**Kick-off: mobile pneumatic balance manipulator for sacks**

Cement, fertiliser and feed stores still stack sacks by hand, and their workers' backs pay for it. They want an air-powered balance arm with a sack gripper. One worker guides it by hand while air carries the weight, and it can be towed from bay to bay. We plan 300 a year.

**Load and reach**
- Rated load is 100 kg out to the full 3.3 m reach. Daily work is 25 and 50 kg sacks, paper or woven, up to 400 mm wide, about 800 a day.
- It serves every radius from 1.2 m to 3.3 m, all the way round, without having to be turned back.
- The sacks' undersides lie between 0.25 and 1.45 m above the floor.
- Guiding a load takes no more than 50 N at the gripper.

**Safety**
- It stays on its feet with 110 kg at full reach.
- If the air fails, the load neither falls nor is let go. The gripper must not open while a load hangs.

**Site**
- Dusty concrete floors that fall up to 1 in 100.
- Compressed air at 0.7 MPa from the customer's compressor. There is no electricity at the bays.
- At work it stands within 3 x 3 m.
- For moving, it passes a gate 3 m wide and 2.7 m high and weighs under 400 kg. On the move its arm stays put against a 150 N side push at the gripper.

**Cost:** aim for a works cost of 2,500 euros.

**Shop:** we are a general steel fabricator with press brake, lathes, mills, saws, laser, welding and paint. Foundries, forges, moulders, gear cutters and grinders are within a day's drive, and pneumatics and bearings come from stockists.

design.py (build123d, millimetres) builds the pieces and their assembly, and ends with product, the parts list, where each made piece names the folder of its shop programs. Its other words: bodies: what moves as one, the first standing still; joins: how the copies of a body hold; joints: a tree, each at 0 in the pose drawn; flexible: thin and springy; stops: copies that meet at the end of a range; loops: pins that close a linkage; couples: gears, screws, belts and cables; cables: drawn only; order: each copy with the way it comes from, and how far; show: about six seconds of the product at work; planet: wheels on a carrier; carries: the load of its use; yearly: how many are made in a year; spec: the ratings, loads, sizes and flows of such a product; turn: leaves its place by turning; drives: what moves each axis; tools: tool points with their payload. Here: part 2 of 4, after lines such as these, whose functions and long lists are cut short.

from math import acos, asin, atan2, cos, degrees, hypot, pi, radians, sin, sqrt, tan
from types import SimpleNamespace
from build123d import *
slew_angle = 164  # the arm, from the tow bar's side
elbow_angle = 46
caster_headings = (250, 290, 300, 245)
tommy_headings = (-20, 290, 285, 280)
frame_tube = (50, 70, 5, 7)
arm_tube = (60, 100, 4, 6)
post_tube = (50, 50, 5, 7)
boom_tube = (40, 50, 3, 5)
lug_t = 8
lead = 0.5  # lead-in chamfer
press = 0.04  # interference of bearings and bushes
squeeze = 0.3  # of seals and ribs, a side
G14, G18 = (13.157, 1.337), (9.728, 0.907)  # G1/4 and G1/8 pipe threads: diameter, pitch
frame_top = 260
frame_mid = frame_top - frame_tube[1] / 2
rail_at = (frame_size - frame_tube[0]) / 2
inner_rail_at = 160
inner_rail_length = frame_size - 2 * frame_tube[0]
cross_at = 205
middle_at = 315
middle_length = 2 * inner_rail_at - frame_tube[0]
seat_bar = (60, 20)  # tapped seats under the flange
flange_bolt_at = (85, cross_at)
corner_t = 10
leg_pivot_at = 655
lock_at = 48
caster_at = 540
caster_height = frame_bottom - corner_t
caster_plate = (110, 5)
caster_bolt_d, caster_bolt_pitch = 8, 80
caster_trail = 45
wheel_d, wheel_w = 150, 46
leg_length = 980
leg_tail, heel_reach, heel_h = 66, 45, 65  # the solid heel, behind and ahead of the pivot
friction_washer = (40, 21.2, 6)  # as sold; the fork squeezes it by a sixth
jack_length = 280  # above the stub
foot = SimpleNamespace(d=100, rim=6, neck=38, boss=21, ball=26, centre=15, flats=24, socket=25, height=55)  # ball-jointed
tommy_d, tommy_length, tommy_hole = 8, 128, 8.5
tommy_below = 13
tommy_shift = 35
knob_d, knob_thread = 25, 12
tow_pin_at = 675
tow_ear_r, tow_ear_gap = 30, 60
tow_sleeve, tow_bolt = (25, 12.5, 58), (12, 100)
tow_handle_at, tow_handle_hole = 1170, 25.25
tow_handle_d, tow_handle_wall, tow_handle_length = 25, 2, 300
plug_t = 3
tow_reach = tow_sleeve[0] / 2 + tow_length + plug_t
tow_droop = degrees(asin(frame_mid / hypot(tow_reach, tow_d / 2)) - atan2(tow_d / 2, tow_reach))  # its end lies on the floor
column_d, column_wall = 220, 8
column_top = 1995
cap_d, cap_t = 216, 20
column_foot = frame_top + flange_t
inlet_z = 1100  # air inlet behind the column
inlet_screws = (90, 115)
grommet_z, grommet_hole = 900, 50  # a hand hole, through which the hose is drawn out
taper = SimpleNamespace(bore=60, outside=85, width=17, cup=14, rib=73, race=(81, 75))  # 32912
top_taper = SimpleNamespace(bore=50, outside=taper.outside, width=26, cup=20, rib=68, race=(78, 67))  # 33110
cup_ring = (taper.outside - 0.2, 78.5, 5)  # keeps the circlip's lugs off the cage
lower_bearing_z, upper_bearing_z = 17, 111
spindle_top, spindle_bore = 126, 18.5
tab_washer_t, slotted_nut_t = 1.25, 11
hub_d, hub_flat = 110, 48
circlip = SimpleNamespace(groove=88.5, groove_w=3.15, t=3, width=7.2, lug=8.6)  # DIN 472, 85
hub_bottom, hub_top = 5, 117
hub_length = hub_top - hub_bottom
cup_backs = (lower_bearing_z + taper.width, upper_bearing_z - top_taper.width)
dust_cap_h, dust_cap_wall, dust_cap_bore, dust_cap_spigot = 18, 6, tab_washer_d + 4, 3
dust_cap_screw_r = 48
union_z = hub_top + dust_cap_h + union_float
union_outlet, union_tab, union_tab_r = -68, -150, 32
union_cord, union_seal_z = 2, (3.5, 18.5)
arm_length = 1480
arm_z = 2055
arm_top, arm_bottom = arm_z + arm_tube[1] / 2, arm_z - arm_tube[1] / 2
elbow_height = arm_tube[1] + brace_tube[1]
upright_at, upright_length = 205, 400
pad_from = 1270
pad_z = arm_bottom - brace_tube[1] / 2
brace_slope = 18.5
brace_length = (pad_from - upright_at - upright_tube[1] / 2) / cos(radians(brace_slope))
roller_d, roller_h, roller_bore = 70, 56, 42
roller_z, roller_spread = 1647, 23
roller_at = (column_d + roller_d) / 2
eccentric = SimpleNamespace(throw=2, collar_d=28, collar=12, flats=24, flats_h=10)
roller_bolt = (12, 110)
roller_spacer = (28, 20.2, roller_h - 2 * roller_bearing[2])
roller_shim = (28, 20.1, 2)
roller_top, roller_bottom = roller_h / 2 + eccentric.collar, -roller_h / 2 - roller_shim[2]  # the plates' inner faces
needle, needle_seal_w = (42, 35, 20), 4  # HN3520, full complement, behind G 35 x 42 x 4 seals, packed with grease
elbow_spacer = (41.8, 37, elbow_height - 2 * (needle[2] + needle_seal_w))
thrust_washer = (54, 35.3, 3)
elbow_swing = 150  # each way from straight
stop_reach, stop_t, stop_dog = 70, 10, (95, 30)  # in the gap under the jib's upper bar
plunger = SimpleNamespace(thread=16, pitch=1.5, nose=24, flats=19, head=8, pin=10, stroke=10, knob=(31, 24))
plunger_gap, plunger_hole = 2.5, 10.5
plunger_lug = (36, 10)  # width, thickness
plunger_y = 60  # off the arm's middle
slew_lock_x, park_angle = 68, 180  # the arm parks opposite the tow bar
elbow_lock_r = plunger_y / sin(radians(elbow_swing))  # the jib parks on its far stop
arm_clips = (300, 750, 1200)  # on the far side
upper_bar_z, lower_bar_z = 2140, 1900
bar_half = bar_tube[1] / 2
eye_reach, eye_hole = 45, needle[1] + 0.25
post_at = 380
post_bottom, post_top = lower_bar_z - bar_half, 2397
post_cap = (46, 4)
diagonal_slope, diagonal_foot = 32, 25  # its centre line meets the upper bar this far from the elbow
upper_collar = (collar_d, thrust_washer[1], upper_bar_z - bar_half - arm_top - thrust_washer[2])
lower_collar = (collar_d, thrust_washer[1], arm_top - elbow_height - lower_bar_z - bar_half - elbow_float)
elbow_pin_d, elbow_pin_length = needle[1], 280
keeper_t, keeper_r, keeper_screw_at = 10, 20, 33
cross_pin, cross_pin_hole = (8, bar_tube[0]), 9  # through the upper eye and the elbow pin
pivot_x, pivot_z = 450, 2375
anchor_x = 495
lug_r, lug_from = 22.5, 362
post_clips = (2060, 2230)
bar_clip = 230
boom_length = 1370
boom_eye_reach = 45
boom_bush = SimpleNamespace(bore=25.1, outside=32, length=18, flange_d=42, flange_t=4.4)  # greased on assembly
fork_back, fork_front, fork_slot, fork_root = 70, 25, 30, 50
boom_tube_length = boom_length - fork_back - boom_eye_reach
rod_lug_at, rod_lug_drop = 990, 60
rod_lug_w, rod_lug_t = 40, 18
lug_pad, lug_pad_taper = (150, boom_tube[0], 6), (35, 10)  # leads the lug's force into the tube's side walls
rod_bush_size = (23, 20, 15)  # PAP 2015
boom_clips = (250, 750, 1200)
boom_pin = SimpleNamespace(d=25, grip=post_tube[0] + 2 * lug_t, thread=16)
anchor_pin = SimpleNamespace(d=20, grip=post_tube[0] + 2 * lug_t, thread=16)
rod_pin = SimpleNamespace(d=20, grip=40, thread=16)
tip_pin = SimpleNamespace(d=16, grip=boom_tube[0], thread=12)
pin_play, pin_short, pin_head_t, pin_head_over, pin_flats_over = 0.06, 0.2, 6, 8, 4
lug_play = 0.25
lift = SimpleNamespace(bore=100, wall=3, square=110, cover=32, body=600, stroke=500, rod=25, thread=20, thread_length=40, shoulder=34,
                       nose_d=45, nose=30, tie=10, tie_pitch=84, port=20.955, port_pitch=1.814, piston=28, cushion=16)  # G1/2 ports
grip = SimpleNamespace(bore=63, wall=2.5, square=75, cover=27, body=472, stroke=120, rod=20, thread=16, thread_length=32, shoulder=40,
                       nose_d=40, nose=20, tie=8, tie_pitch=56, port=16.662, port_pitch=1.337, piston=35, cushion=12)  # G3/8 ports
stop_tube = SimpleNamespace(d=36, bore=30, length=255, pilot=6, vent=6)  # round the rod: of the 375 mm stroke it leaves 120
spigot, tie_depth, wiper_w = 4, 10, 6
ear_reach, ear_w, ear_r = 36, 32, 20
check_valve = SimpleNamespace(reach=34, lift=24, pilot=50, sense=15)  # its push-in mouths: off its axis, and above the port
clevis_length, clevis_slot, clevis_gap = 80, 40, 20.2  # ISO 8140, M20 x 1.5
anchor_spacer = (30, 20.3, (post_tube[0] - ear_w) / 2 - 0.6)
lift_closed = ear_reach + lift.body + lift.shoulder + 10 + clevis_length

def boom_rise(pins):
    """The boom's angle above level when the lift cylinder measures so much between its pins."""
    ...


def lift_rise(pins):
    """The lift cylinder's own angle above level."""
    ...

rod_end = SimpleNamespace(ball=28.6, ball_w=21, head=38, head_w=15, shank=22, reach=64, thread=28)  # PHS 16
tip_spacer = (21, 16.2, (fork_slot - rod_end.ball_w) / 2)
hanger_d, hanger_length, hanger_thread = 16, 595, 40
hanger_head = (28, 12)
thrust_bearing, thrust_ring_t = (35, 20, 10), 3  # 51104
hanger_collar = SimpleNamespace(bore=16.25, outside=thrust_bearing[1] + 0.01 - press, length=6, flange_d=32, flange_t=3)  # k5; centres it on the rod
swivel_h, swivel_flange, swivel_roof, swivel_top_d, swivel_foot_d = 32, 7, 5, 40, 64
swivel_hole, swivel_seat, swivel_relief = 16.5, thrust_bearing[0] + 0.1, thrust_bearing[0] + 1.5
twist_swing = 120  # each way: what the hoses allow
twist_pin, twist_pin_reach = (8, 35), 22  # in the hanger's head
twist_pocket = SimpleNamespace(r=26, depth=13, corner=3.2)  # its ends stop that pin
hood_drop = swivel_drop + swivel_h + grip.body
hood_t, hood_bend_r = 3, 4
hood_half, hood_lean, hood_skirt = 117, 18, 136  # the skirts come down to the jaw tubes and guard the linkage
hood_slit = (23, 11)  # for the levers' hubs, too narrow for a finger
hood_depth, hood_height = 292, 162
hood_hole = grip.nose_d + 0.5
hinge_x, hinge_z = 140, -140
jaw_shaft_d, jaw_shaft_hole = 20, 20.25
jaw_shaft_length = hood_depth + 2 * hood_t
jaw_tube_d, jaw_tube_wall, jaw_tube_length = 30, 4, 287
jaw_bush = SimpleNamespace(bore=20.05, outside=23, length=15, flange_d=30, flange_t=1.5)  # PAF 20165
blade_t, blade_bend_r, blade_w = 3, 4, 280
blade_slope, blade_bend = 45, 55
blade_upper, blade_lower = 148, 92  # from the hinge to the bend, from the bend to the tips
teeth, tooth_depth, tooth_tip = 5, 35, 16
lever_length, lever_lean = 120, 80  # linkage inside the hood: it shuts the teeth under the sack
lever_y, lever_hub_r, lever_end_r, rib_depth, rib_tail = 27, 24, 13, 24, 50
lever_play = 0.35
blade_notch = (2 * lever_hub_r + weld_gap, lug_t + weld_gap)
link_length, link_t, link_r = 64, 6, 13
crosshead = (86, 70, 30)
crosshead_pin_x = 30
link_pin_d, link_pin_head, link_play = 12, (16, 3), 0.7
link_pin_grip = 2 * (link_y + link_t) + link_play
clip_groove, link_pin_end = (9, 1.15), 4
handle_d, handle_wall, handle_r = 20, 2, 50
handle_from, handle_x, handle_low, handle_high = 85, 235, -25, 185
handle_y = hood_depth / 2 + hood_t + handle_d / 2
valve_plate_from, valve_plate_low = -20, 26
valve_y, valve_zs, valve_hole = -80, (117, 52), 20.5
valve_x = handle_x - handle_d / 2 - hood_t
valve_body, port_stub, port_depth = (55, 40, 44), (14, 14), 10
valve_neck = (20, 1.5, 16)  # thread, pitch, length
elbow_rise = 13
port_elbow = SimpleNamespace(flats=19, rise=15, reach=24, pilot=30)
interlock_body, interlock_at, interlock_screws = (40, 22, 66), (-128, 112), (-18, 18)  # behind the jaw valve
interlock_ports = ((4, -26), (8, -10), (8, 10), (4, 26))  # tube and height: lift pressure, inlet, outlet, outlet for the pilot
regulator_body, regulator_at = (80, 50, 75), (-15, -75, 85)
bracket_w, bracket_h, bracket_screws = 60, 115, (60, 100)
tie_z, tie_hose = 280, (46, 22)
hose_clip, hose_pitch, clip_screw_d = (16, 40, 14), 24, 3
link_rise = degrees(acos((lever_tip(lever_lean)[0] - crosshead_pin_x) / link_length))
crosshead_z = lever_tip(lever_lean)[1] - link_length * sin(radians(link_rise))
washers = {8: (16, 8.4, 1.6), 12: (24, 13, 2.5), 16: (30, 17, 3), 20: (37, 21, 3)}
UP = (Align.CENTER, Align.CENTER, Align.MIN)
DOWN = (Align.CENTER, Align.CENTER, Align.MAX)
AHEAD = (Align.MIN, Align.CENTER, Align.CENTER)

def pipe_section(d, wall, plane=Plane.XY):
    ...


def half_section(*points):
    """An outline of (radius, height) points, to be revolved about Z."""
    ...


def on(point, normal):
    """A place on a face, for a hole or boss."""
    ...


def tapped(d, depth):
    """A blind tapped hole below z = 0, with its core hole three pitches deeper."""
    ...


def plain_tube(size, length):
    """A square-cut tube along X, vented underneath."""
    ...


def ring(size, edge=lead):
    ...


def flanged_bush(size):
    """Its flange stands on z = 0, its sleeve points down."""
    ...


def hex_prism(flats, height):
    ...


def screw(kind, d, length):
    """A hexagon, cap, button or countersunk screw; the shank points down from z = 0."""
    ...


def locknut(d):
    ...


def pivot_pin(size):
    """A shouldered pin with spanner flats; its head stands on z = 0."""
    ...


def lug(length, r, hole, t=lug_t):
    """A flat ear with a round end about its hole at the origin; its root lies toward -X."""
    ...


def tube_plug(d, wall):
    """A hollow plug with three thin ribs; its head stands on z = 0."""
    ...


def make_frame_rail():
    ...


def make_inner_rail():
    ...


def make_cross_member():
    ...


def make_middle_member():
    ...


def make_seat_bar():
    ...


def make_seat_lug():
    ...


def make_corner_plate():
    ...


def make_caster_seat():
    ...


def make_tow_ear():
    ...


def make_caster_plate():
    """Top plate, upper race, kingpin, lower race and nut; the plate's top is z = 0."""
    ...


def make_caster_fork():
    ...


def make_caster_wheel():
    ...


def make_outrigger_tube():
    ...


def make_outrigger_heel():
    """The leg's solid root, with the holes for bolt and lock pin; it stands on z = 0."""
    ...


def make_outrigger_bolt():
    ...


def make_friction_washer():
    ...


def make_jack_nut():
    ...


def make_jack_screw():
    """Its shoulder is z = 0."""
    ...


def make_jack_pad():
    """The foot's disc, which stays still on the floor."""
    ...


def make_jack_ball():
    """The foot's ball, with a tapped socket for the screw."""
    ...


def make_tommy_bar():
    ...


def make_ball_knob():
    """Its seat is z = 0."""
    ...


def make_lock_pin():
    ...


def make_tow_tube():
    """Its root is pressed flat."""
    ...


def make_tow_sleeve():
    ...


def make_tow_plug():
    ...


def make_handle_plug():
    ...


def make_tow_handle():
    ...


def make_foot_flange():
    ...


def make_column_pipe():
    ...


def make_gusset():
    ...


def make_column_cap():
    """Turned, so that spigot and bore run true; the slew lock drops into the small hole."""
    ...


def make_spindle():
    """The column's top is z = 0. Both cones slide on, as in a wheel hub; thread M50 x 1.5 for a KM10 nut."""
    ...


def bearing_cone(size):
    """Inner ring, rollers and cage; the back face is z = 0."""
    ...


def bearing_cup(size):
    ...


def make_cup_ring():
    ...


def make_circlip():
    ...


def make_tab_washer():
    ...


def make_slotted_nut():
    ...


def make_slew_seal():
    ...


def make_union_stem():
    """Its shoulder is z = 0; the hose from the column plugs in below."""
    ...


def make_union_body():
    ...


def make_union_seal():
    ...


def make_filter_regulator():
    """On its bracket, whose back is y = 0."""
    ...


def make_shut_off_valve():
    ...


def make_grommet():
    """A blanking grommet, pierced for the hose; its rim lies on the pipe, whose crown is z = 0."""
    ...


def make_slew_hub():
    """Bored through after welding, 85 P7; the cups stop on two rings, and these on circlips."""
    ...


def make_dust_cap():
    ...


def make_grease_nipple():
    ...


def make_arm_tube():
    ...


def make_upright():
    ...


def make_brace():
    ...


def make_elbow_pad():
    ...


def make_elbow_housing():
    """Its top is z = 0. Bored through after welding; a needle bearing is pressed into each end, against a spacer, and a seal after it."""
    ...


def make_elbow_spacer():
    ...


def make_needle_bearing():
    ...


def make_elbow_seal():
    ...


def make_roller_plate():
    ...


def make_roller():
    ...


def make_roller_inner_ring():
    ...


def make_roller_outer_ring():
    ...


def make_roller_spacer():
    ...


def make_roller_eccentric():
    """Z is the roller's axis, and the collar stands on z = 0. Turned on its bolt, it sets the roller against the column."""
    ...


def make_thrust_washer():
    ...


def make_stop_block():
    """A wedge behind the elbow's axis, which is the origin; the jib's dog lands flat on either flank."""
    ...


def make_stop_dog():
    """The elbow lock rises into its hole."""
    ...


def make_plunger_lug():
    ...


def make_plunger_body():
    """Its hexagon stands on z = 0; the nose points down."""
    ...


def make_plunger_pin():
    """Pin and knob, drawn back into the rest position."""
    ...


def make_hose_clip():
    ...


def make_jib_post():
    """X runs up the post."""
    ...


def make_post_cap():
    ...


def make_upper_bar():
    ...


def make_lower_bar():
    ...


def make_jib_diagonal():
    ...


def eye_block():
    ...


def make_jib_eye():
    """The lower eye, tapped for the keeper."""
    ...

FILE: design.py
def make_top_eye():
    """The upper eye, drilled for the cross pin."""
    with BuildPart() as eye:
        add(eye_block())
        with Locations(on((0, 0, 0), (0, 1, 0))):
            Hole(cross_pin[0] / 2)
    return eye.part


def make_cross_pin():
    return ring((cross_pin[0] + press, cross_pin[0] - 3, cross_pin[1]), 0.4)


def make_pivot_lug():
    return lug(pivot_x - lug_from, lug_r, boom_pin.d + lug_play)


def make_anchor_lug():
    return lug(anchor_x - lug_from, lug_r, anchor_pin.d + lug_play)


def make_upper_collar():
    return ring(upper_collar)


def make_lower_collar():
    """Welded on the lower eye, centred by the jig's mandrel; it keeps the jib from lifting."""
    return ring(lower_collar)


def make_elbow_pin():
    """Hardened and ground shafting, 35 h6: the needles run on it. Keeper and cross pin each hold it up alone."""
    with BuildPart() as pin:
        Cylinder(elbow_pin_d / 2, elbow_pin_length, align=UP)
        chamfer(pin.edges().sort_by(Axis.Z)[-1], 1)
        with Locations(on((0, 0, 0), (0, 0, -1))):
            add(tapped(16, 26), mode=Mode.SUBTRACT)
        with Locations(on((0, 0, upper_bar_z - post_bottom), (0, 1, 0))):
            Hole(cross_pin_hole / 2)
    return pin.part


def make_keeper():
    with BuildPart() as keeper:
        with BuildSketch():
            with Locations((keeper_screw_at / 2, 0)):
                SlotCenterToCenter(keeper_screw_at, 2 * keeper_r)
            Circle(17 / 2, mode=Mode.SUBTRACT)
            with Locations((keeper_screw_at, 0)):
                Circle(9 / 2, mode=Mode.SUBTRACT)
        extrude(amount=keeper_t)
    return keeper.part


# ================================================================ boom
def make_boom_tube():
    with BuildPart() as tube:
        add(plain_tube(boom_tube, boom_tube_length))
        with Locations(*[on((x - boom_eye_reach, -boom_tube[0] / 2, 0), (0, -1, 0)) for x in boom_clips]):
            Hole(clip_screw_d / 2, boom_tube[2] + 1)
    return tube.part


def make_boom_eye():
    """Z is the pivot's axis."""
    w, h = boom_tube[:2]
    with BuildPart() as eye:
        with BuildSketch():
            Circle(h / 2)
            Rectangle(boom_eye_reach, h, align=(Align.MIN, Align.CENTER))
        extrude(amount=w / 2, both=True)
        with Locations((0, 0, w / 2), on((0, 0, -w / 2), (0, 0, -1))):
            CounterSinkHole(boom_bush.outside / 2, boom_bush.outside / 2 + lead, counter_sink_angle=90)
    return eye.part


def make_boom_bush():
    return flanged_bush(boom_bush)


def make_boom_fork():
    w, h = boom_tube[:2]
    with BuildPart() as fork:
        with Locations((-fork_back, 0)):
            Box(fork_back + fork_front, w, h, align=AHEAD)
        with BuildSketch():
            SlotOverall(2 * fork_root, fork_slot)
        extrude(amount=h, both=True, mode=Mode.SUBTRACT)
        with Locations(on((0, 0, 0), (0, 1, 0))):
            Hole(tip_pin.d / 2)
    return fork.part


def make_rod_lug():
    with BuildPart() as ear:
        with BuildSketch():
            Circle(rod_lug_w / 2)
            Rectangle(rod_lug_drop - boom_tube[1] / 2 - lug_pad[2], rod_lug_w, align=(Align.MIN, Align.CENTER))
        extrude(amount=rod_lug_t / 2, both=True)
        Hole(rod_bush_size[0] / 2)
    return ear.part


def make_lug_pad():
    """Welded along the boom's lower corners; its ends taper."""
    x, y = lug_pad[0] / 2, lug_pad[1] / 2
    side = [(x, y - lug_pad_taper[1]), (x - lug_pad_taper[0], y), (lug_pad_taper[0] - x, y), (-x, y - lug_pad_taper[1])]
    with BuildPart() as pad:
        with BuildSketch():
            Polygon(*side, *[(-u, -v) for u, v in side], align=None)
        extrude(amount=lug_pad[2])
    return pad.part


def make_rod_bush():
    outside, bore, length = rod_bush_size
    return ring((outside + press, bore, length), 0.3)


def make_boom_pin():
    return pivot_pin(boom_pin)


def make_anchor_pin():
    return pivot_pin(anchor_pin)


def make_rod_pin():
    return pivot_pin(rod_pin)


def make_tip_pin():
    return pivot_pin(tip_pin)


def make_anchor_spacer():
    return ring(anchor_spacer)


def make_tip_spacer():
    return ring(tip_spacer)


# ================================================================ air cylinders: Z runs from the cap's back face toward the rod's end
def cover(size, port):
    """A square cover with its inner face on z = 0, spigot and cushion room; its port faces that way."""
    with BuildPart() as block:
        with BuildSketch():
            RectangleRounded(size.square, size.square, size.square / 9)
            with GridLocations(size.tie_pitch, size.tie_pitch, 2, 2):
                Circle(size.tie / 2, mode=Mode.SUBTRACT)
        extrude(amount=-size.cover)
        r = size.bore / 2
        revolve(half_section((0, 0), (r - 1.5, 0), (r - 1.5, spigot / 2), (r, spigot / 2), (r, spigot), (0, spigot)), Axis.Z)
        with Locations((0, 0, spigot)):
            Cylinder(size.rod / 2 + 5, size.cover - 3, align=DOWN, mode=Mode.SUBTRACT)
        with Locations(on(Vector(port) * size.square / 2 - (0, 0, size.cover / 2), port)):
            CounterBoreHole(size.port / 4, size.port / 2, 13, size.square / 2)
    return block.part


def cylinder_head(size, port):
    with BuildPart() as head:
        add(cover(size, port))
        with Locations((0, 0, -size.cover)):
            Cone(size.nose_d / 2 - 3, size.nose_d / 2, size.nose, align=DOWN)
        Hole(size.rod / 2 + 3)
    return head.part


def barrel(size):
    return ring((size.bore + 2 * size.wall, size.bore, size.body - 2 * size.cover), 0)


def tie_rod(size):
    with BuildPart() as rod:
        Cylinder(size.tie / 2, size.body - 2 * size.cover + 2 * tie_depth)
    return rod.part


def piston(size):
    """Grooved for two seals and a wear strip, with a cushion boss on each side."""
    r, boss, half = size.bore / 2 - 0.5, size.rod / 2 + 4, size.piston / 2
    side = [(size.rod / 2, half + size.cushion), (boss - 1, half + size.cushion), (boss, half), (r, half), (r, half - 2), (r - 5, half - 2), (r - 5, half - 8), (r, half - 8), (r, 4), (r - 1.5, 4)]
    with BuildPart() as body:
        revolve(half_section(*side, *[(x, -z) for x, z in reversed(side)]), Axis.Z)
    return body.part


def piston_seal(size):
    """A U-cup; its lips are drawn free."""
    r, root = size.bore / 2, size.bore / 2 - 5.5
    with BuildPart() as seal:
        revolve(half_section((root, 0), (r - 0.6, 0), (r + 1.5 * squeeze, 6), (r - 1.5, 6), (r - 2.75, 2.5), (r - 4, 6), (root - squeeze, 6)), Axis.Z)
    return seal.part


def wear_strip(size):
    return ring((size.bore - 0.1, size.bore - 4, 8), 0)


def cover_seal(size):
    return ring((size.bore + squeeze, size.bore - 3 - squeeze, spigot / 2), 0)


def rod_bush(size):
    return ring((size.rod + 6 + press, size.rod + 0.1, size.nose), 0)


def rod_seal(size):
    """Seal and wiper in one."""
    return ring((size.rod + 6 + squeeze, size.rod - 2 * squeeze, wiper_w), 0)


def make_grip_stop_tube():
    """It stands on the head's inner face, z = 0, with a pilot in the cushion room; the air passes through its vents."""
    r, bore, pilot = stop_tube.d / 2, stop_tube.bore / 2, grip.rod / 2 + 5 + press / 2
    with BuildPart() as tube:
        revolve(half_section((pilot - 2, -stop_tube.pilot), (pilot, -stop_tube.pilot), (pilot, 0), (r, 0), (r, stop_tube.length), (bore, stop_tube.length),
                             (bore, stop_tube.pilot), (pilot - 2, stop_tube.pilot)), Axis.Z)
        with Locations(on((0, 0, 3 * stop_tube.pilot), (1, 0, 0))):
            Hole(stop_tube.vent / 2)
    return tube.part


def piston_rod(size, shoulder):
    """From the far end of the piston's cushion boss to its threaded end; the piston's middle is z = 0."""
    with BuildPart() as rod:
        revolve(half_section((0, -size.piston / 2 - size.cushion), (size.rod / 2, -size.piston / 2 - size.cushion), (size.rod / 2, shoulder), (size.thread / 2, shoulder),
                             (size.thread / 2, shoulder + size.thread_length - 1), (size.thread / 2 - 1, shoulder + size.thread_length), (0, shoulder + size.thread_length)), Axis.Z)
    return rod.part


def make_lift_cap():
    with BuildPart() as cap:
        add(cover(lift, (0, -1, 0)))
        with BuildSketch(Plane.XZ):  # the swivel ear
            with Locations((0, -lift.cover - ear_reach)):
                Circle(ear_r)
                Polygon((-ear_r, 0), (ear_r, 0), (2 * ear_r, ear_reach), (-2 * ear_r, ear_reach), align=None)
                Circle(anchor_pin.d / 2, mode=Mode.SUBTRACT)
        extrude(amount=ear_w / 2, both=True)
    return cap.part


def make_clevis():
    """Z is the rod's axis, and the pin lies at the origin."""
    w = rod_pin.grip
    with BuildPart() as clevis:
        with BuildSketch(Plane.XZ):
            Circle(w / 2 + 2)
            Rectangle(w, clevis_slot + 12, align=(Align.CENTER, Align.MAX))
            Circle(rod_pin.d / 2, mode=Mode.SUBTRACT)
        extrude(amount=w / 2, both=True)
        Box(2 * w, clevis_gap, 2 * clevis_slot, mode=Mode.SUBTRACT)
        with Locations((0, 0, -clevis_length)):
            Cylinder(17, clevis_length - clevis_slot, align=UP)
            Cylinder(lift.thread / 2, clevis_length - clevis_slot, align=UP, mode=Mode.SUBTRACT)
    return clevis.part


def make_check_valve():
    """Screwed into the cap's port; the lift hose comes in from +X. The supply enters the pilot's tee from +Y, in line with the anchor pin,
    where the cylinder's swing hardly moves it, and leaves beside the lift hose. The gauge port lies on the cylinder's side of seat and throttle."""
    with BuildPart() as valve:
        Cylinder(lift.port / 2, 12, align=DOWN)
        add(hex_prism(27, 10))
        Cylinder(13, 62, align=UP)
        Cylinder(3, 70, align=UP)  # throttle screw
        with Locations(on((0, 0, check_valve.lift), (1, 0, 0)), on((0, 0, check_valve.pilot), (1, 0, 0)), on((0, 0, check_valve.pilot), (0, 1, 0))):
            Cylinder(8.5, check_valve.reach, align=UP)
            Cylinder(8 / 2, check_valve.reach, align=UP, mode=Mode.SUBTRACT)
        with Locations(on((-4, check_valve.sense, check_valve.sense), (1, 0, 0))):  # gauge port
            Cylinder(4.5, check_valve.reach + 4, align=UP)
        with Locations(on((check_valve.reach, check_valve.sense, check_valve.sense), (1, 0, 0))):
            Cylinder(2.5 / 2, check_valve.reach + 1, align=DOWN, mode=Mode.SUBTRACT)
        with Locations(on((0, 0, check_valve.sense), (0, 1, 0))):  # its orifice
            Cylinder(0.8 / 2, check_valve.sense, align=UP, mode=Mode.SUBTRACT)
        with Locations((0, 0, check_valve.lift + 4)):
            Cylinder(9 / 2, 40, align=DOWN, mode=Mode.SUBTRACT)
        with Locations((0, 0, check_valve.pilot)):  # the pilot's chamber
            Cylinder(10 / 2, 10, mode=Mode.SUBTRACT)
    return valve.part


def make_silencer():
    with BuildPart() as silencer:
        Cylinder(lift.port / 2, 10, align=DOWN)
        add(hex_prism(24, 7))
        with Locations((0, 0, 7)):
            Cone(10, 7, 28, align=UP)
            Cylinder(3, 36, align=UP)  # throttle screw
    return silencer.part


def push_in_elbow(thread_d, flats, rise, reach, tube=8):
    """The tube enters along -X."""
    r = tube / 2 + 3
    with BuildPart() as elbow:
        Cylinder(thread_d / 2, port_depth - 2, align=DOWN)
        add(hex_prism(flats, rise - r - 1))
        Cylinder(r + 0.5, rise + r + 1, align=UP)
        with Locations(on((0, 0, rise), (1, 0, 0))):
            Cylinder(r, reach, align=UP)
            Cylinder(tube / 2 - 1, reach, align=UP, mode=Mode.SUBTRACT)
        with Locations((0, 0, rise + 5)):
            Cylinder(tube / 2 - 0.5, rise + port_depth + 5, align=DOWN, mode=Mode.SUBTRACT)
    return elbow.part


def make_port_elbow():
    """A speed controller: its needle throttles the air that leaves the port."""
    with BuildPart() as elbow:
        add(push_in_elbow(grip.port, port_elbow.flats, port_elbow.rise, port_elbow.reach))
        with Locations((0, 0, port_elbow.rise + 8)):
            Cylinder(2.5, 8, align=UP)
        with Locations((0, 0, port_elbow.rise + 13)):
            Cylinder(5.5, 5, align=UP)
    return elbow.part


def make_jaw_check():
    """The same with a pilot-operated check valve; the pilot's tube enters beside the main one."""
    with BuildPart() as valve:
        add(push_in_elbow(grip.port, port_elbow.flats, port_elbow.rise, port_elbow.reach))
        with Locations((0, 0, port_elbow.rise + 8)):
            Cylinder(7.5, port_elbow.pilot - port_elbow.rise - 2, align=UP)
            Cylinder(2.5, port_elbow.pilot - port_elbow.rise + 4, align=UP)
        with Locations(on((0, 0, port_elbow.pilot), (1, 0, 0))):
            Cylinder(4.5, port_elbow.reach, align=UP)
    return valve.part


def make_exhaust_silencer():
    with BuildPart() as silencer:
        Cylinder(G18[0] / 2, 6, align=DOWN)
        add(hex_prism(13, 4))
        Cylinder(5.5, 7, align=UP)
    return silencer.part


def make_supply_elbow():
    return push_in_elbow(G14[0], 17, elbow_rise, valve_body[0] / 2)


def make_lift_elbow():
    return push_in_elbow(G14[0], 19, elbow_rise, valve_body[0] / 2, tube=10)


def make_valve_fitting():
    """A round push-in connector, tightened by the hexagon in its bore."""
    with BuildPart() as fitting:
        Cylinder(G14[0] / 2, port_depth - 2, align=DOWN)
        Cylinder(port_stub[0] / 2 + 1, port_stub[1] - 3, align=UP)
        Cylinder(port_stub[0] / 2, port_stub[1], align=UP)
        Hole(6 / 2)
    return fitting.part


# ================================================================ hanger
def make_rod_end_ball():
    with BuildPart() as ball:
        Sphere(rod_end.ball / 2)
        Box(rod_end.ball, rod_end.ball, rod_end.ball_w, mode=Mode.INTERSECT)
        Hole(tip_pin.d / 2)
    return ball.part


def make_rod_end():
    with BuildPart() as eye:
        with Locations(on((0, 0, 0), (0, 1, 0))):
            Cylinder(rod_end.head / 2, rod_end.head_w)
        neck = rod_end.head / 2 - 3
        revolve(half_section((0, -neck), (7, -neck), (rod_end.shank / 2, -neck - 14), (rod_end.shank / 2, -rod_end.reach), (0, -rod_end.reach)), Axis.Z)
        Sphere(rod_end.ball / 2 + 0.05, mode=Mode.SUBTRACT)
        with Locations((0, 0, -rod_end.reach)):
            add(hex_prism(rod_end.shank + 1, 12))
            Cylinder(hanger_d / 2, rod_end.thread, align=UP, mode=Mode.SUBTRACT)
    return eye.part


def make_hanger_rod():
    """Threaded at the top, z = 0; its head is upset at the bottom."""
    with BuildPart() as rod:
        Cylinder(hanger_d / 2, hanger_length, align=DOWN)
        with Locations((0, 0, -hanger_length)):
            Cylinder(hanger_head[0] / 2, hanger_head[1], align=UP)
        with Locations(on((0, 0, hanger_head[1] / 2 - hanger_length), (1, 0, 0))):
            Hole(twist_pin[0] / 2)
    return rod.part


def make_twist_pin():
    with BuildPart() as pin:
        Cylinder((twist_pin[0] + press / 2) / 2, twist_pin[1], align=DOWN)
        chamfer(pin.edges().filter_by(GeomType.CIRCLE), lead)
    return pin.part


def make_hanger_collar():
    return flanged_bush(hanger_collar)


def twist_room():
    """What the twist pin sweeps, from one flat end to the other."""
    apex, end = twist_pin[0] / 2 / sin(radians(twist_swing)), Vector(2 * twist_pocket.r, 0).rotate(Axis.Z, twist_swing)
    with BuildSketch() as room:
        Circle(twist_pocket.r)
        with Locations((-apex, 0)):
            Polygon((0, 0), (end.X, end.Y), (-2 * twist_pocket.r, 0), (end.X, -end.Y), align=None, mode=Mode.SUBTRACT)
        fillet(room.vertices().group_by(Axis.X)[0], twist_pocket.corner)
    return room.sketch


def make_swivel_housing():
    """The bearing's housing washer lies in the seat under the roof; below it the bore is relieved for the washer that turns."""
    seat, relief, roof = swivel_seat / 2, swivel_relief / 2, swivel_h - swivel_roof
    with BuildPart() as housing:
        with BuildSketch():
            RectangleRounded(grip.square, grip.square, 8)
            with GridLocations(grip.tie_pitch, grip.tie_pitch, 2, 2):
                Circle(9 / 2, mode=Mode.SUBTRACT)
        extrude(amount=swivel_flange)
        with Locations((0, 0, swivel_flange)):
            Cone(swivel_foot_d / 2, swivel_top_d / 2, swivel_h - swivel_flange, align=UP)
        revolve(half_section((0, 0), (relief + lead, 0), (relief, lead), (relief, roof - thrust_ring_t - 1), (seat, roof - thrust_ring_t), (seat, roof), (swivel_hole / 2, roof),
                             (swivel_hole / 2, swivel_h), (0, swivel_h)), Axis.Z, mode=Mode.SUBTRACT)
        extrude(twist_room(), amount=twist_pocket.depth, mode=Mode.SUBTRACT)
    return housing.part


def make_thrust_shaft_ring():
    """The shaft washer with the ball cage."""
    outside, bore, height = thrust_bearing
    t, cage = thrust_ring_t, height - thrust_ring_t - 0.05
    with BuildPart() as washer:
        revolve(half_section((bore / 2, 0), (outside / 2, 0), (outside / 2, t), (16, t), (16, cage), (11.5, cage), (11.5, t), (bore / 2, t)), Axis.Z)
    return washer.part


def make_thrust_housing_ring():
    return ring((thrust_bearing[0], thrust_bearing[1] + 1, thrust_ring_t), 0.3)


# ================================================================ gripper
def hood_outline(down):
    """The hood's outside, carried down so far along its slopes."""
    x, z = hood_half + down * sin(radians(hood_lean)), -down * cos(radians(hood_lean))
    return (-x, z), (-hood_half, 0), (hood_half, 0), (x, z)


def make_hood():
    with BuildPart() as hood:
        with BuildSketch(Plane.XZ):
            with BuildLine():
                outside = FilletPolyline(*hood_outline(hood_skirt), radius=hood_bend_r + hood_t)
                offset(outside, hood_t, side=Side.RIGHT)
            make_face()
        extrude(amount=hood_depth / 2, both=True)
        Hole(hood_hole / 2, 2 * hood_t)
        with GridLocations(grip.tie_pitch, grip.tie_pitch, 2, 2):
            Hole(9 / 2, 2 * hood_t)
        for x, z in hood_outline(hood_skirt)[::3]:
            with Locations(Pos(x, 0, z) * Rot(Y=hood_lean if x < 0 else -hood_lean)), GridLocations(0, 2 * lever_y + lug_t, 1, 2):
                Box(4 * hood_t, hood_slit[1], 2 * hood_slit[0], mode=Mode.SUBTRACT)
    return hood.part


def make_side_plate():
    with BuildPart() as plate:
        with BuildSketch() as outline:
            with BuildLine():
                Polyline(*reversed(hood_outline(hood_height / cos(radians(hood_lean)))), close=True)
            make_face()
            fillet(outline.vertices(), hood_bend_r + hood_t)
            with Locations((hinge_x, hinge_z), (-hinge_x, hinge_z)):
                Circle(jaw_shaft_hole / 2, mode=Mode.SUBTRACT)
        extrude(amount=hood_t)
    return plate.part


def make_handle():
    side = [(handle_from, handle_y, handle_low), (handle_x, handle_y, handle_low), (handle_x, handle_y, handle_high)]
    with BuildPart() as hoop:
        with BuildLine() as path:
            FilletPolyline(*side, *[(x, -y, z) for x, y, z in reversed(side)], radius=handle_r)
        sweep(pipe_section(handle_d, handle_wall, Plane(origin=side[0], z_dir=(1, 0, 0))), path.line)
    return hoop.part


def make_hoop_plug():
    return tube_plug(handle_d, handle_wall)


def make_valve_plate():
    """X is the gripper's y, and Y its height."""
    with BuildPart() as plate:
        with BuildSketch() as outline:
            with Locations((-handle_y, valve_plate_low)):
                Rectangle(handle_y + valve_plate_from, handle_high - valve_plate_low, align=Align.MIN)
            fillet(outline.vertices().group_by(Axis.X)[0].sort_by(Axis.Y)[-1], handle_r)
            fillet(outline.vertices().group_by(Axis.X)[-1], 8)
            with Locations(*[(valve_y, z) for z in valve_zs]):
                Circle(valve_hole / 2, mode=Mode.SUBTRACT)
            with Locations(*[(interlock_at[0], interlock_at[1] + z) for z in interlock_screws]):
                Circle(5.5 / 2, mode=Mode.SUBTRACT)
        extrude(amount=hood_t)
    return plate.part


def make_regulator_bracket():
    with BuildPart() as plate:
        with BuildSketch() as outline:
            Rectangle(bracket_w, bracket_h, align=(Align.CENTER, Align.MIN))
            fillet(outline.vertices().group_by(Axis.Y)[-1], 8)
            with Locations(*[(0, z) for z in bracket_screws]):
                Circle(5.5 / 2, mode=Mode.SUBTRACT)
        extrude(amount=hood_t)
    return plate.part


def valve_mouths():
    """The two ports in a hand valve's back, then the one in its top."""
    length, w, h = valve_body
    return [*[Pos(-length, side * w / 4) * Rot(Y=-90) for side in (-1, 1)], Pos(-length / 2, 0, h / 2) * Rot(Z=180)]


def make_selector_valve():
    """A panel valve; the panel's back is x = 0."""
    neck, _, neck_length = valve_neck
    lever = half_section((0, 0), (neck / 2, 0), (neck / 2, neck_length), (3.5, 20), (3.5, 32), (7, 38), (7, 54), (5, 57), (0, 57))
    with BuildPart() as valve:
        Box(*valve_body, align=(Align.MAX, Align.CENTER, Align.CENTER))
        fillet(valve.edges().filter_by(Axis.X), 3)
        revolve(Rot(Y=90) * lever, Axis.X)
        with Locations(*valve_mouths()):
            Hole(G14[0] / 2, port_depth)
    return valve.part


def exhaust_mouths():
    length, _, h = valve_body
    return [Pos(-length * k / 3, 0, -h / 2) * Rot(X=180) for k in (1, 2)]


def make_jaw_valve():
    """The same body, with two exhaust ports underneath."""
    with BuildPart() as valve:
        add(make_selector_valve())
        with Locations(*exhaust_mouths()):
            Hole(G18[0] / 2, port_depth - 2)
    return valve.part


def make_interlock_valve():
    """Its push-in ports face the cylinder, its setting screw stands on top; the panel's back is x = 0."""
    length, _, h = interlock_body
    with BuildPart() as valve:
        Box(*interlock_body, align=(Align.MAX, Align.CENTER, Align.CENTER))
        fillet(valve.edges().filter_by(Axis.Z), 2)
        for tube, z in interlock_ports:
            with Locations(on((-length, 0, z), (-1, 0, 0))):
                Cylinder(tube / 2 + 3, port_depth, align=UP)
        with Locations((-length / 2, 0, h / 2)):
            Cylinder(6, 12, align=UP)
        with Locations(*[on((0, 0, z), (1, 0, 0)) for z in interlock_screws]):
            Hole(5 / 2, port_depth)
    return valve.part


def make_balance_regulators():
    """Two relieving regulators on one supply manifold, with push-in fittings."""
    w, depth, h = regulator_body
    with BuildPart() as block:
        Box(w, depth, h)
        fillet(block.edges().filter_by(Axis.Z), 3)
        with Locations(on((w / 2, 0, 25), (1, 0, 0)), on((w / 2, 0, -25), (1, 0, 0)), on((-30, depth / 2, 0), (0, 1, 0)), (25, 0, h / 2)):
            Cylinder(port_stub[0] / 2 + 1, port_stub[1], align=UP)
        with Locations(*[on((0, -depth / 2, z - regulator_at[2]), (0, -1, 0)) for z in bracket_screws]):
            Hole(5 / 2, 10)
    return block.part


def make_regulator_knob():
    with BuildPart() as knob:
        revolve(half_section((0, 0), (9, 0), (9, 5), (13, 7), (13, 22), (8, 34), (0, 34)), Axis.Z)
    return knob.part


def make_rod_clip():
    """It snaps on a tie rod, at the origin, and holds the hose beside it."""
    hose = Vector(tie_hose) - (grip.tie_pitch / 2, grip.tie_pitch / 2)
    with BuildPart() as clip:
        with BuildSketch():
            SlotCenterPoint(hose / 2, hose, grip.tie + 2.6)
            with Locations(hose):
                Circle(9)
                Circle(8.4 / 2, mode=Mode.SUBTRACT)
            Circle(grip.tie / 2, mode=Mode.SUBTRACT)
            Rectangle(grip.tie, grip.tie - 0.8, align=(Align.MAX, Align.CENTER), rotation=-45, mode=Mode.SUBTRACT)
        extrude(amount=8, both=True)
    return clip.part


def make_jaw_shaft():
    with BuildPart() as shaft:
        Cylinder(jaw_shaft_d / 2, jaw_shaft_length)
        with Locations(*[on((0, 0, side * jaw_shaft_length / 2), (0, 0, side)) for side in (1, -1)]):
            add(tapped(8, 18), mode=Mode.SUBTRACT)
    return shaft.part


def make_jaw_tube():
    with BuildPart() as tube:
        extrude(pipe_section(jaw_tube_d, jaw_tube_wall), amount=jaw_tube_length / 2, both=True)
        with Locations(*[on((0, 0, side * jaw_tube_length / 2), (0, 0, side)) for side in (1, -1)]):
            Hole(jaw_bush.outside / 2, jaw_bush.length + 3)
    return tube.part


def make_jaw_bush():
    return flanged_bush(jaw_bush)


def blade_point(along, under=0.0):
    """A point of the blade's lower flank, so far past the bend and so far under its inner face, as (x, z)."""
    turn, r = radians(blade_bend), blade_bend_r - under
    return blade_upper + r * sin(turn) + along * cos(turn), -blade_t / 2 - blade_bend_r + r * cos(turn) - along * sin(turn)


def tooth_gaps():
    """The gaps between the teeth, with X from the lip inward and Y across."""
    step = (blade_w - tooth_tip) / (teeth - 1)
    with BuildSketch() as gaps:
        with GridLocations(0, step, 1, teeth - 1):
            Polygon((0, tooth_tip / 2 - step / 2), (tooth_depth, -8), (tooth_depth, 8), (0, step / 2 - tooth_tip / 2), align=None)
        fillet(gaps.vertices().group_by(Axis.X)[-1], 6)
    return gaps.sketch


def make_jaw_blade():
    """Y is the hinge's axis; the upper flank runs along X."""
    turn, root = radians(blade_bend), jaw_tube_d / 2
    lip = blade_point(blade_lower)
    with BuildPart() as blade:
        with BuildSketch(Plane.XZ):
            with BuildLine():
                inside = FilletPolyline((root, -blade_t / 2), (blade_upper + blade_bend_r * tan(turn / 2), -blade_t / 2), lip, radius=blade_bend_r)
                offset(inside, blade_t, side=Side.LEFT)
            make_face()
        extrude(amount=blade_w / 2, both=True)
        flank = Plane(origin=(lip[0], 0, lip[1]), x_dir=(-cos(turn), 0, sin(turn)), z_dir=(sin(turn), 0, cos(turn)))
        extrude(flank.from_local_coords(tooth_gaps()), amount=2 * blade_t, both=True, mode=Mode.SUBTRACT)
        with GridLocations(0, 2 * lever_y + lug_t, 1, 2):
            Box(*blade_notch, 2 * blade_t, mode=Mode.SUBTRACT)
    return blade.part


def make_jaw_lever():
    """Lever and rib in one; X runs along the blade's upper flank."""
    arm = 90 + lever_lean + blade_slope
    across, tip = Vector(0, 1).rotate(Axis.Z, arm), Vector(lever_length, 0).rotate(Axis.Z, arm)
    knee = (blade_upper + blade_bend_r * tan(radians(blade_bend / 2)), -blade_t / 2)
    with BuildPart() as lever:
        with BuildSketch() as outline:
            with BuildLine():
                FilletPolyline((0, -blade_t / 2), knee, blade_point(rib_tail), radius=blade_bend_r + 2)
                Polyline(blade_point(rib_tail), blade_point(rib_tail, 6), (blade_upper - 10, -rib_depth + 4), (0, -lever_hub_r), (0, -blade_t / 2))
            make_face()
            with BuildLine():
                Polyline(across * 20, -across * 20, tip - across * lever_end_r, tip + across * lever_end_r, close=True)
            make_face()
            Circle(lever_hub_r)
            Circle((jaw_tube_d + lever_play) / 2, mode=Mode.SUBTRACT)
            with Locations(tip):
                Circle(lever_end_r)
                Circle(link_pin_d / 2, mode=Mode.SUBTRACT)
        extrude(amount=lug_t, dir=(0, 0, 1))
    return lever.part


def make_link():
    with BuildPart() as link:
        with BuildSketch():
            with Locations((link_length / 2, 0)):
                SlotCenterToCenter(link_length, 2 * link_r)
            with Locations((0, 0), (link_length, 0)):
                Circle(link_pin_d / 2, mode=Mode.SUBTRACT)
        extrude(amount=link_t)
    return link.part


def make_crosshead():
    with BuildPart() as block:
        Box(*crosshead)
        Hole(grip.thread / 2)
        with Locations(*[on((side * crosshead_pin_x, 0, 0), (0, 1, 0)) for side in (1, -1)]):
            Hole(link_pin_d / 2)
    return block.part


def make_link_pin():
    head, r, groove = link_pin_head[0] / 2, (link_pin_d - pin_play) / 2, clip_groove[0] / 2
    far = link_pin_grip + clip_groove[1]
    tip = far + link_pin_end
    with BuildPart() as pin:
        revolve(half_section((0, link_pin_head[1]), (head - lead, link_pin_head[1]), (head, link_pin_head[1] - lead), (head, 0), (r, 0), (r, -link_pin_grip),
                             (groove, -link_pin_grip), (groove, -far), (r, -far), (r, 1 - tip), (r - 1, -tip), (0, -tip)), Axis.Z)
    return pin.part


def make_e_clip():
    with BuildPart() as clip:
        with BuildSketch():
            Circle(18.5 / 2)
            Circle(clip_groove[0] / 2, mode=Mode.SUBTRACT)
            Rectangle(18.5, 7.6, align=(Align.MIN, Align.CENTER), mode=Mode.SUBTRACT)
        extrude(amount=1.1)
    return clip.part


# ================================================================ where the links stand
corners = [Rot(Z=90 * k) for k in range(4)]
pivots = [turn * Pos(leg_pivot_at, leg_pivot_at) for turn in corners]
legs = [at * Pos(Z=frame_mid) * Rot(Z=45) for at in pivots]
jacks = [Pos((at * Pos(leg_length, 0, -frame_mid)).position) * Rot(Z=heading) for at, heading in zip(legs, tommy_headings)]
tommies = [at * Pos(tommy_shift, 0, foot.height + jack_length - tommy_below) * Rot(Y=90) for at in jacks]
locks = [Pos((at * Pos(-lock_at, 0, frame_tube[1] / 2 + corner_t)).position) for at in legs]
casters = [turn * Pos(caster_at, caster_at, caster_height) for turn in corners]
forks = [Pos(at.position) * Rot(Z=heading) for at, heading in zip(casters, caster_headings)]
wheels = [at * Pos(caster_trail, 0, wheel_d / 2 - caster_height) * Rot(X=90) for at in forks]
TOW = Pos(tow_pin_at, 0, frame_mid) * Rot(Y=tow_droop)
TOP = Pos(Z=column_top)
INLET = Pos(0, column_d / 2, inlet_z)
ARM = Rot(Z=slew_angle)
ELBOW = ARM * Pos(X=arm_length)
JIB = ELBOW * Rot(Z=elbow_angle)
rollers = [ARM * Rot(Z=side * roller_spread) * Pos(roller_at, 0, roller_z) * Rot(Z=side * 90) for side in (1, -1)]
roller_seats = [at * Pos(eccentric.throw, 0, z) * turn for z, turn in ((roller_top + lug_t, Pos()), (roller_bottom - lug_t, Rot(X=180))) for at in rollers]
plungers = [ARM * Pos(slew_lock_x, -plunger_y, column_top + plunger_gap + plunger.nose) * Rot(Z=-90),
            ELBOW * Rot(Z=-elbow_swing) * Pos(elbow_lock_r, 0, upper_bar_z - bar_half - lug_t - plunger_gap - plunger.nose) * Rot(Z=elbow_swing - 90) * Rot(X=180)]
BOOM = JIB * Pos(pivot_x, 0, pivot_z) * Rot(Y=-boom_rise(lift_closed))
ANCHOR = JIB * Pos(anchor_x, 0, lower_bar_z)
LIFT = ANCHOR * Rot(Y=90 - lift_rise(lift_closed)) * Pos(Z=ear_reach)
LIFT_PORT = LIFT * Pos(0, -lift.square / 2, lift.cover / 2) * Rot(X=90) * Rot(Z=180)
ROD_PIN = BOOM * Pos(rod_lug_at, 0, -rod_lug_drop)
TIP = BOOM * Pos(X=boom_length)
HANGER = TIP * Rot(Y=boom_rise(lift_closed))
GRIPPER = HANGER * Pos(Z=-hood_drop)
GRIP = GRIPPER * Pos(Z=grip.body) * Rot(X=180)
sides = [GRIPPER, GRIPPER * Rot(Z=180)]
hinges = [at * Pos(hinge_x, 0, hinge_z) for at in sides]
jaws = [at * Rot(Y=blade_slope) for at in hinges]
links = [at * Pos(crosshead_pin_x, 0, crosshead_z) * Rot(Y=-link_rise) for at in sides]
link_pins = [at * Pos(X=x) for at in links for x in (0, link_length)]
NEAR, FAR, UNDER = Rot(X=-90), Rot(X=90), Rot(X=180)  # turn a piece's z toward +y, -y, -z
pins = [(BOOM * NEAR, boom_pin), (ANCHOR * NEAR, anchor_pin), (ROD_PIN * NEAR, rod_pin)]
clips = [*[ARM * Pos(x, -arm_tube[0] / 2, arm_z) * FAR for x in arm_clips],
         JIB * Pos(bar_clip, -bar_half, lower_bar_z) * FAR,
         *[JIB * Pos(post_at, -post_tube[0] / 2, z) * FAR * Rot(Z=90) for z in post_clips],
         *[BOOM * Pos(x, -boom_tube[0] / 2) * FAR for x in boom_clips]]
valves = [GRIPPER * Pos(valve_x, valve_y, z) * Rot(X=turn) for z, turn in zip(valve_zs, (0, 90))]
INTERLOCK = GRIPPER * Pos(valve_x, *interlock_at)
REGULATORS = GRIPPER * Pos(regulator_at)
port_elbows = [GRIPPER * Pos(grip.square / 2, 0, grip.body - grip.cover / 2) * Rot(Y=90), GRIPPER * Pos(0, grip.square / 2, grip.cover / 2) * NEAR * Rot(Z=-30)]
lift_piston_z = lift.cover + spigot + lift.piston / 2
grip_piston_z = grip.body - grip.cover - spigot - stop_tube.length - grip.piston / 2
grip_shoulder = grip.body - crosshead_z - crosshead[2] / 2 - grip.thread / 2 - grip_piston_z


def square(pitch_):
    return [Pos(x * pitch_ / 2, y * pitch_ / 2) for x in (1, -1) for y in (1, -1)]


if __name__ == "__main__":
    frame_rail, inner_rail, cross_member, middle_member = make_frame_rail(), make_inner_rail(), make_cross_member(), make_middle_member()
    caster_bolt, caster_washer, ball_knob = screw("hexagon", caster_bolt_d, 16), ring(washers[caster_bolt_d], 0), make_ball_knob()
    hose_clip_piece, clip_screw = make_hose_clip(), screw("button", clip_screw_d, 20)
    assembly = Compound(children=[
        *[turn * Pos(0, rail_at, frame_mid) * frame_rail for turn in corners],  # Frame rail
        *[turn * Pos(inner_rail_at, -inner_rail_length / 2, frame_mid) * Rot(Z=90) * inner_rail for turn in corners[::2]],  # Inner rail
        *[turn * Pos(inner_rail_at + frame_tube[0] / 2, y, frame_mid) * cross_member for turn in corners[::2] for y in (cross_at, -cross_at)],  # Cross member
        *[turn * Pos(-middle_length / 2, middle_at, frame_mid) * middle_member for turn in corners[::2]],  # Middle member
        *[turn * Pos(0, cross_at, frame_top - seat_bar[1] / 2) * make_seat_bar() for turn in corners[::2]],  # Seat bar
        *[turn * Pos(inner_rail_at + frame_tube[0] / 2, -flange_bolt_at[0], frame_top - seat_bar[1] / 2) * make_seat_lug() for turn in corners[::2]],  # Seat lug
        *[at * Pos(Z=frame_top) * make_corner_plate() for at in pivots],  # Corner plate
        *[at * Pos(Z=caster_height) * make_caster_seat() for at in pivots],  # Caster seat
        *[Pos(tow_pin_at, y, frame_mid) * FAR * make_tow_ear() for y in (tow_ear_gap / 2 + lug_t, -tow_ear_gap / 2)],  # Tow ear
        *[at * make_caster_plate() for at in casters],  # Caster plate
        *[at * make_caster_fork() for at in forks],  # Caster fork
        *[at * make_caster_wheel() for at in wheels],  # Caster wheel
        *[at * hole * Pos(Z=-caster_plate[1]) * UNDER * caster_washer for at in casters for hole in square(caster_bolt_pitch)],  # Caster washer

        *[at * hole * Pos(Z=-caster_plate[1] - washers[caster_bolt_d][2]) * UNDER * caster_bolt for at in casters for hole in square(caster_bolt_pitch)],  # Caster bolt
        *[at * Pos(X=heel_reach) * make_outrigger_tube() for at in legs],  # Outrigger tube
        *[at * Pos(Z=-frame_tube[1] / 2) * make_outrigger_heel() for at in legs],  # Outrigger heel
        *[at * Pos(Z=frame_top - friction_washer[2]) * make_friction_washer() for at in pivots],  # Friction washer
        *[at * Pos(X=leg_length) * make_jack_nut() for at in legs],  # Jack nut
        *[at * Pos(Z=foot.height) * make_jack_screw() for at in jacks],  # Jack screw
        *[at * make_jack_ball() for at in jacks],  # Jack ball
        *[at * make_jack_pad() for at in jacks],  # Jack pad
        *[at * make_tommy_bar() for at in tommies],  # Tommy bar
        *[at * end * Pos(Z=tommy_length / 2 - knob_thread + 1) * ball_knob for at in tommies for end in (Pos(), UNDER)],  # Ball knob
        *[at * Pos(Z=caster_height - washers[20][2]) * ring(washers[20], 0) for at in pivots],  # Outrigger washer
        *[at * Pos(Z=frame_top + corner_t) * make_outrigger_bolt() for at in pivots],  # Outrigger bolt
        *[at * Pos(Z=caster_height - washers[20][2]) * UNDER * locknut(20) for at in pivots],  # Outrigger nut
        *[at * make_lock_pin() for at in locks],  # Lock pin
        TOW * NEAR * Pos(Z=-tow_sleeve[2] / 2) * make_tow_sleeve(),  # Tow sleeve-1
        TOW * Pos(X=tow_sleeve[0] / 2) * make_tow_tube(),  # Tow tube-1
        TOW * Pos(X=tow_sleeve[0] / 2 + tow_handle_at) * NEAR * make_tow_handle(),  # Tow handle-1
        TOW * Pos(X=tow_reach - plug_t) * Rot(Y=90) * make_tow_plug(),  # Tow plug-1
        *[TOW * Pos(X=tow_sleeve[0] / 2 + tow_handle_at) * end * Pos(Z=tow_handle_length / 2) * make_handle_plug() for end in (NEAR, FAR)],  # Handle plug
        TOW * FAR * Pos(Z=tow_ear_gap / 2 + lug_t) * screw("hexagon", *tow_bolt),  # Tow bolt-1
        TOW * NEAR * Pos(Z=tow_ear_gap / 2 + lug_t) * ring(washers[12], 0),  # Tow washer-1
        TOW * NEAR * Pos(Z=tow_ear_gap / 2 + lug_t + washers[12][2]) * locknut(12),  # Tow nut-1

        Pos(Z=frame_top) * make_foot_flange(),  # Foot flange-1
        Pos(Z=column_foot) * make_column_pipe(),  # Column pipe-1
        *[turn * Rot(Z=45) * Pos(column_d / 2, lug_t / 2, column_foot) * FAR * make_gusset() for turn in corners],  # Gusset
        TOP * Pos(Z=-cap_t) * make_column_cap(),  # Column cap-1
        TOP * make_spindle(),  # Spindle-1
        *[turn * Pos(*flange_bolt_at, column_foot) * ring(washers[16], 0) for turn in corners],  # Flange washer
        *[turn * Pos(*flange_bolt_at, column_foot + washers[16][2]) * screw("hexagon", 16, 40) for turn in corners],  # Flange bolt
        INLET * make_filter_regulator(),  # Filter regulator-1
        INLET * Pos(-25, 45) * Rot(Y=-90) * make_shut_off_valve(),  # Shut-off valve-1
        *[INLET * Pos(0, 3, z) * NEAR * screw("hexagon", 6, 12) for z in inlet_screws],  # Inlet screw
        Pos(0, column_d / 2, grommet_z) * NEAR * make_grommet(),  # Grommet-1
        TOP * Pos(Z=lower_bearing_z) * bearing_cone(taper),  # Slew cone-1
        TOP * Pos(Z=upper_bearing_z) * UNDER * bearing_cone(top_taper),  # Top cone-1
        TOP * Pos(Z=lower_bearing_z) * bearing_cup(taper),  # Slew cup-1
        TOP * Pos(Z=upper_bearing_z) * UNDER * bearing_cup(top_taper),  # Top cup-1
        *[TOP * Pos(Z=z) * make_cup_ring() for z in (cup_backs[0], cup_backs[1] - cup_ring[2])],  # Cup ring
        *[ARM * TOP * Pos(Z=z) * make_circlip() for z in (cup_backs[0] + cup_ring[2], cup_backs[1] - cup_ring[2] - circlip.t)],  # Circlip
        TOP * Pos(Z=hub_bottom + 1) * make_slew_seal(),  # Slew seal-1
        TOP * Pos(Z=upper_bearing_z) * make_tab_washer(),  # Tab washer-1
        TOP * Pos(Z=upper_bearing_z + tab_washer_t) * make_slotted_nut(),  # Slotted nut-1
        TOP * Pos(Z=spindle_top) * make_union_stem(),  # Union stem-1

        ARM * TOP * Pos(Z=hub_bottom) * make_slew_hub(),  # Slew hub-1
        ARM * TOP * Pos(Z=hub_top) * make_dust_cap(),  # Dust cap-1
        *[ARM * TOP * Rot(Z=turn) * Pos(dust_cap_screw_r, 0, hub_top + dust_cap_h) * screw("countersunk", 5, 30) for turn in (60, 180, 300)],  # Cap screw
        ARM * TOP * Pos(Z=union_z) * make_union_body(),  # Union body-1
        *[TOP * Pos(Z=union_z + z) * make_union_seal() for z in union_seal_z],  # Union seal
        ARM * TOP * Rot(Z=union_tab) * Pos(union_tab_r, 0, hub_top + dust_cap_h) * screw("cap", 5, 6),  # Union screw-1
        ARM * TOP * Pos(0, -hub_d / 2, hub_bottom + hub_length / 2) * FAR * make_grease_nipple(),  # Grease nipple-1
        ARM * Pos(hub_flat, 0, arm_z) * make_arm_tube(),  # Arm tube-1
        ARM * Pos(upright_at, 0, arm_bottom) * Rot(Y=90) * make_upright(),  # Upright-1
        ARM * Pos(pad_from, 0, pad_z) * Rot(Y=-brace_slope) * Pos(X=-brace_length) * make_brace(),  # Brace-1
        ARM * Pos(pad_from, 0, pad_z) * make_elbow_pad(),  # Elbow pad-1
        ELBOW * Pos(Z=arm_top) * make_elbow_housing(),  # Elbow housing-1
        *[ARM * Pos(Z=roller_z + z) * make_roller_plate() for z in (roller_top, roller_bottom - lug_t)],  # Roller plate
        *[at * make_roller() for at in rollers],  # Roller
        *[at * end * Pos(Z=roller_spacer[2] / 2) * make_roller_inner_ring() for at in rollers for end in (Pos(), UNDER)],  # Roller inner ring
        *[at * end * Pos(Z=roller_spacer[2] / 2) * make_roller_outer_ring() for at in rollers for end in (Pos(), UNDER)],  # Roller outer ring
        *[at * Pos(Z=-roller_spacer[2] / 2) * make_roller_spacer() for at in rollers],  # Roller spacer
        *[at * Pos(Z=roller_bottom) * ring(roller_shim, 0) for at in rollers],  # Roller shim
        *[at * Pos(Z=roller_h / 2) * make_roller_eccentric() for at in rollers],  # Roller eccentric
        *[at * ring(washers[12], 0) for at in roller_seats],  # Roller washer
        *[at * Pos(Z=washers[12][2]) * screw("hexagon", *roller_bolt) for at in roller_seats[:2]],  # Roller bolt
        *[at * Pos(Z=washers[12][2]) * locknut(12) for at in roller_seats[2:]],  # Roller nut
        *[ELBOW * Pos(Z=z) * make_needle_bearing() for z in (arm_top - needle_seal_w - needle[2], arm_top - elbow_height + needle_seal_w)],  # Needle bearing
        *[ELBOW * Pos(Z=z) * make_elbow_seal() for z in (arm_top - needle_seal_w, arm_top - elbow_height)],  # Elbow seal
        ELBOW * Pos(Z=arm_top - (elbow_height + elbow_spacer[2]) / 2) * make_elbow_spacer(),  # Elbow spacer-1
        ELBOW * Pos(Z=arm_top) * make_stop_block(),  # Stop block-1
        *[at * Pos(Z=-plunger_lug[1]) * make_plunger_lug() for at in plungers],  # Plunger lug
        *[at * make_plunger_body() for at in plungers],  # Plunger body
        *[at * make_plunger_pin() for at in plungers],  # Plunger pin

        JIB * Pos(post_at, 0, post_bottom) * Rot(Y=-90) * make_jib_post(),  # Jib post-1
        *[JIB * Pos(post_at, 0, z) * make_post_cap() for z in (post_top, post_bottom - post_cap[1])],  # Post cap
        JIB * Pos(eye_reach, 0, upper_bar_z) * make_upper_bar(),  # Upper bar-1
        JIB * Pos(eye_reach + stop_dog[0] / 2, 0, upper_bar_z - bar_half - lug_t) * make_stop_dog(),  # Stop dog-1
        JIB * Pos(eye_reach, 0, lower_bar_z) * make_lower_bar(),  # Lower bar-1
        JIB * Pos(Z=lower_bar_z) * make_jib_eye(),  # Jib eye-1
        JIB * Pos(Z=upper_bar_z) * make_top_eye(),  # Top eye-1
        JIB * Pos(Z=upper_bar_z) * NEAR * Pos(Z=-cross_pin[1] / 2) * make_cross_pin(),  # Cross pin-1
        JIB * Pos(diagonal_foot, 0, upper_bar_z + bar_half) * Rot(Y=-diagonal_slope) * make_jib_diagonal(),  # Jib diagonal-1
        *[JIB * Pos(pivot_x, 0, pivot_z) * side * Pos(Z=post_tube[0] / 2) * make_pivot_lug() for side in (NEAR, FAR)],  # Pivot lug
        *[ANCHOR * side * Pos(Z=post_tube[0] / 2) * make_anchor_lug() for side in (NEAR, FAR)],  # Anchor lug
        JIB * Pos(Z=arm_top) * make_thrust_washer(),  # Thrust washer-1
        JIB * Pos(Z=arm_top + thrust_washer[2]) * make_upper_collar(),  # Upper collar-1
        JIB * Pos(Z=lower_bar_z + bar_half) * make_lower_collar(),  # Lower collar-1
        JIB * Pos(Z=post_bottom) * make_elbow_pin(),  # Elbow pin-1
        JIB * Pos(Z=post_bottom - keeper_t) * make_keeper(),  # Keeper-1
        JIB * Pos(Z=post_bottom - keeper_t) * UNDER * ring(washers[16], 0),  # Elbow washer-1
        JIB * Pos(Z=post_bottom - keeper_t - washers[16][2]) * UNDER * screw("cap", 16, 35),  # Elbow screw-1
        JIB * Pos(keeper_screw_at, 0, post_bottom - keeper_t) * UNDER * screw("button", 8, 20),  # Keeper screw-1

        BOOM * Pos(X=boom_eye_reach) * make_boom_tube(),  # Boom tube-1
        BOOM * NEAR * make_boom_eye(),  # Boom eye-1
        *[BOOM * side * Pos(Z=boom_tube[0] / 2) * make_boom_bush() for side in (NEAR, FAR)],  # Boom bush
        TIP * make_boom_fork(),  # Boom fork-1
        ROD_PIN * Rot(Y=-90) * NEAR * make_rod_lug(),  # Rod lug-1
        BOOM * Pos(rod_lug_at, 0, -boom_tube[1] / 2 - lug_pad[2]) * make_lug_pad(),  # Lug pad-1
        ROD_PIN * NEAR * Pos(Z=-rod_bush_size[2] / 2) * make_rod_bush(),  # Rod bush-1
        BOOM * NEAR * Pos(Z=boom_pin.grip / 2) * make_boom_pin(),  # Boom pin-1
        ANCHOR * NEAR * Pos(Z=anchor_pin.grip / 2) * make_anchor_pin(),  # Anchor pin-1
        ROD_PIN * NEAR * Pos(Z=rod_pin.grip / 2) * make_rod_pin(),  # Rod pin-1
        *[at * UNDER * Pos(Z=size.grip / 2) * ring(washers[16], 0) for at, size in pins],  # Pin washer
        *[at * UNDER * Pos(Z=size.grip / 2 + washers[16][2]) * locknut(16) for at, size in pins],  # Pin nut
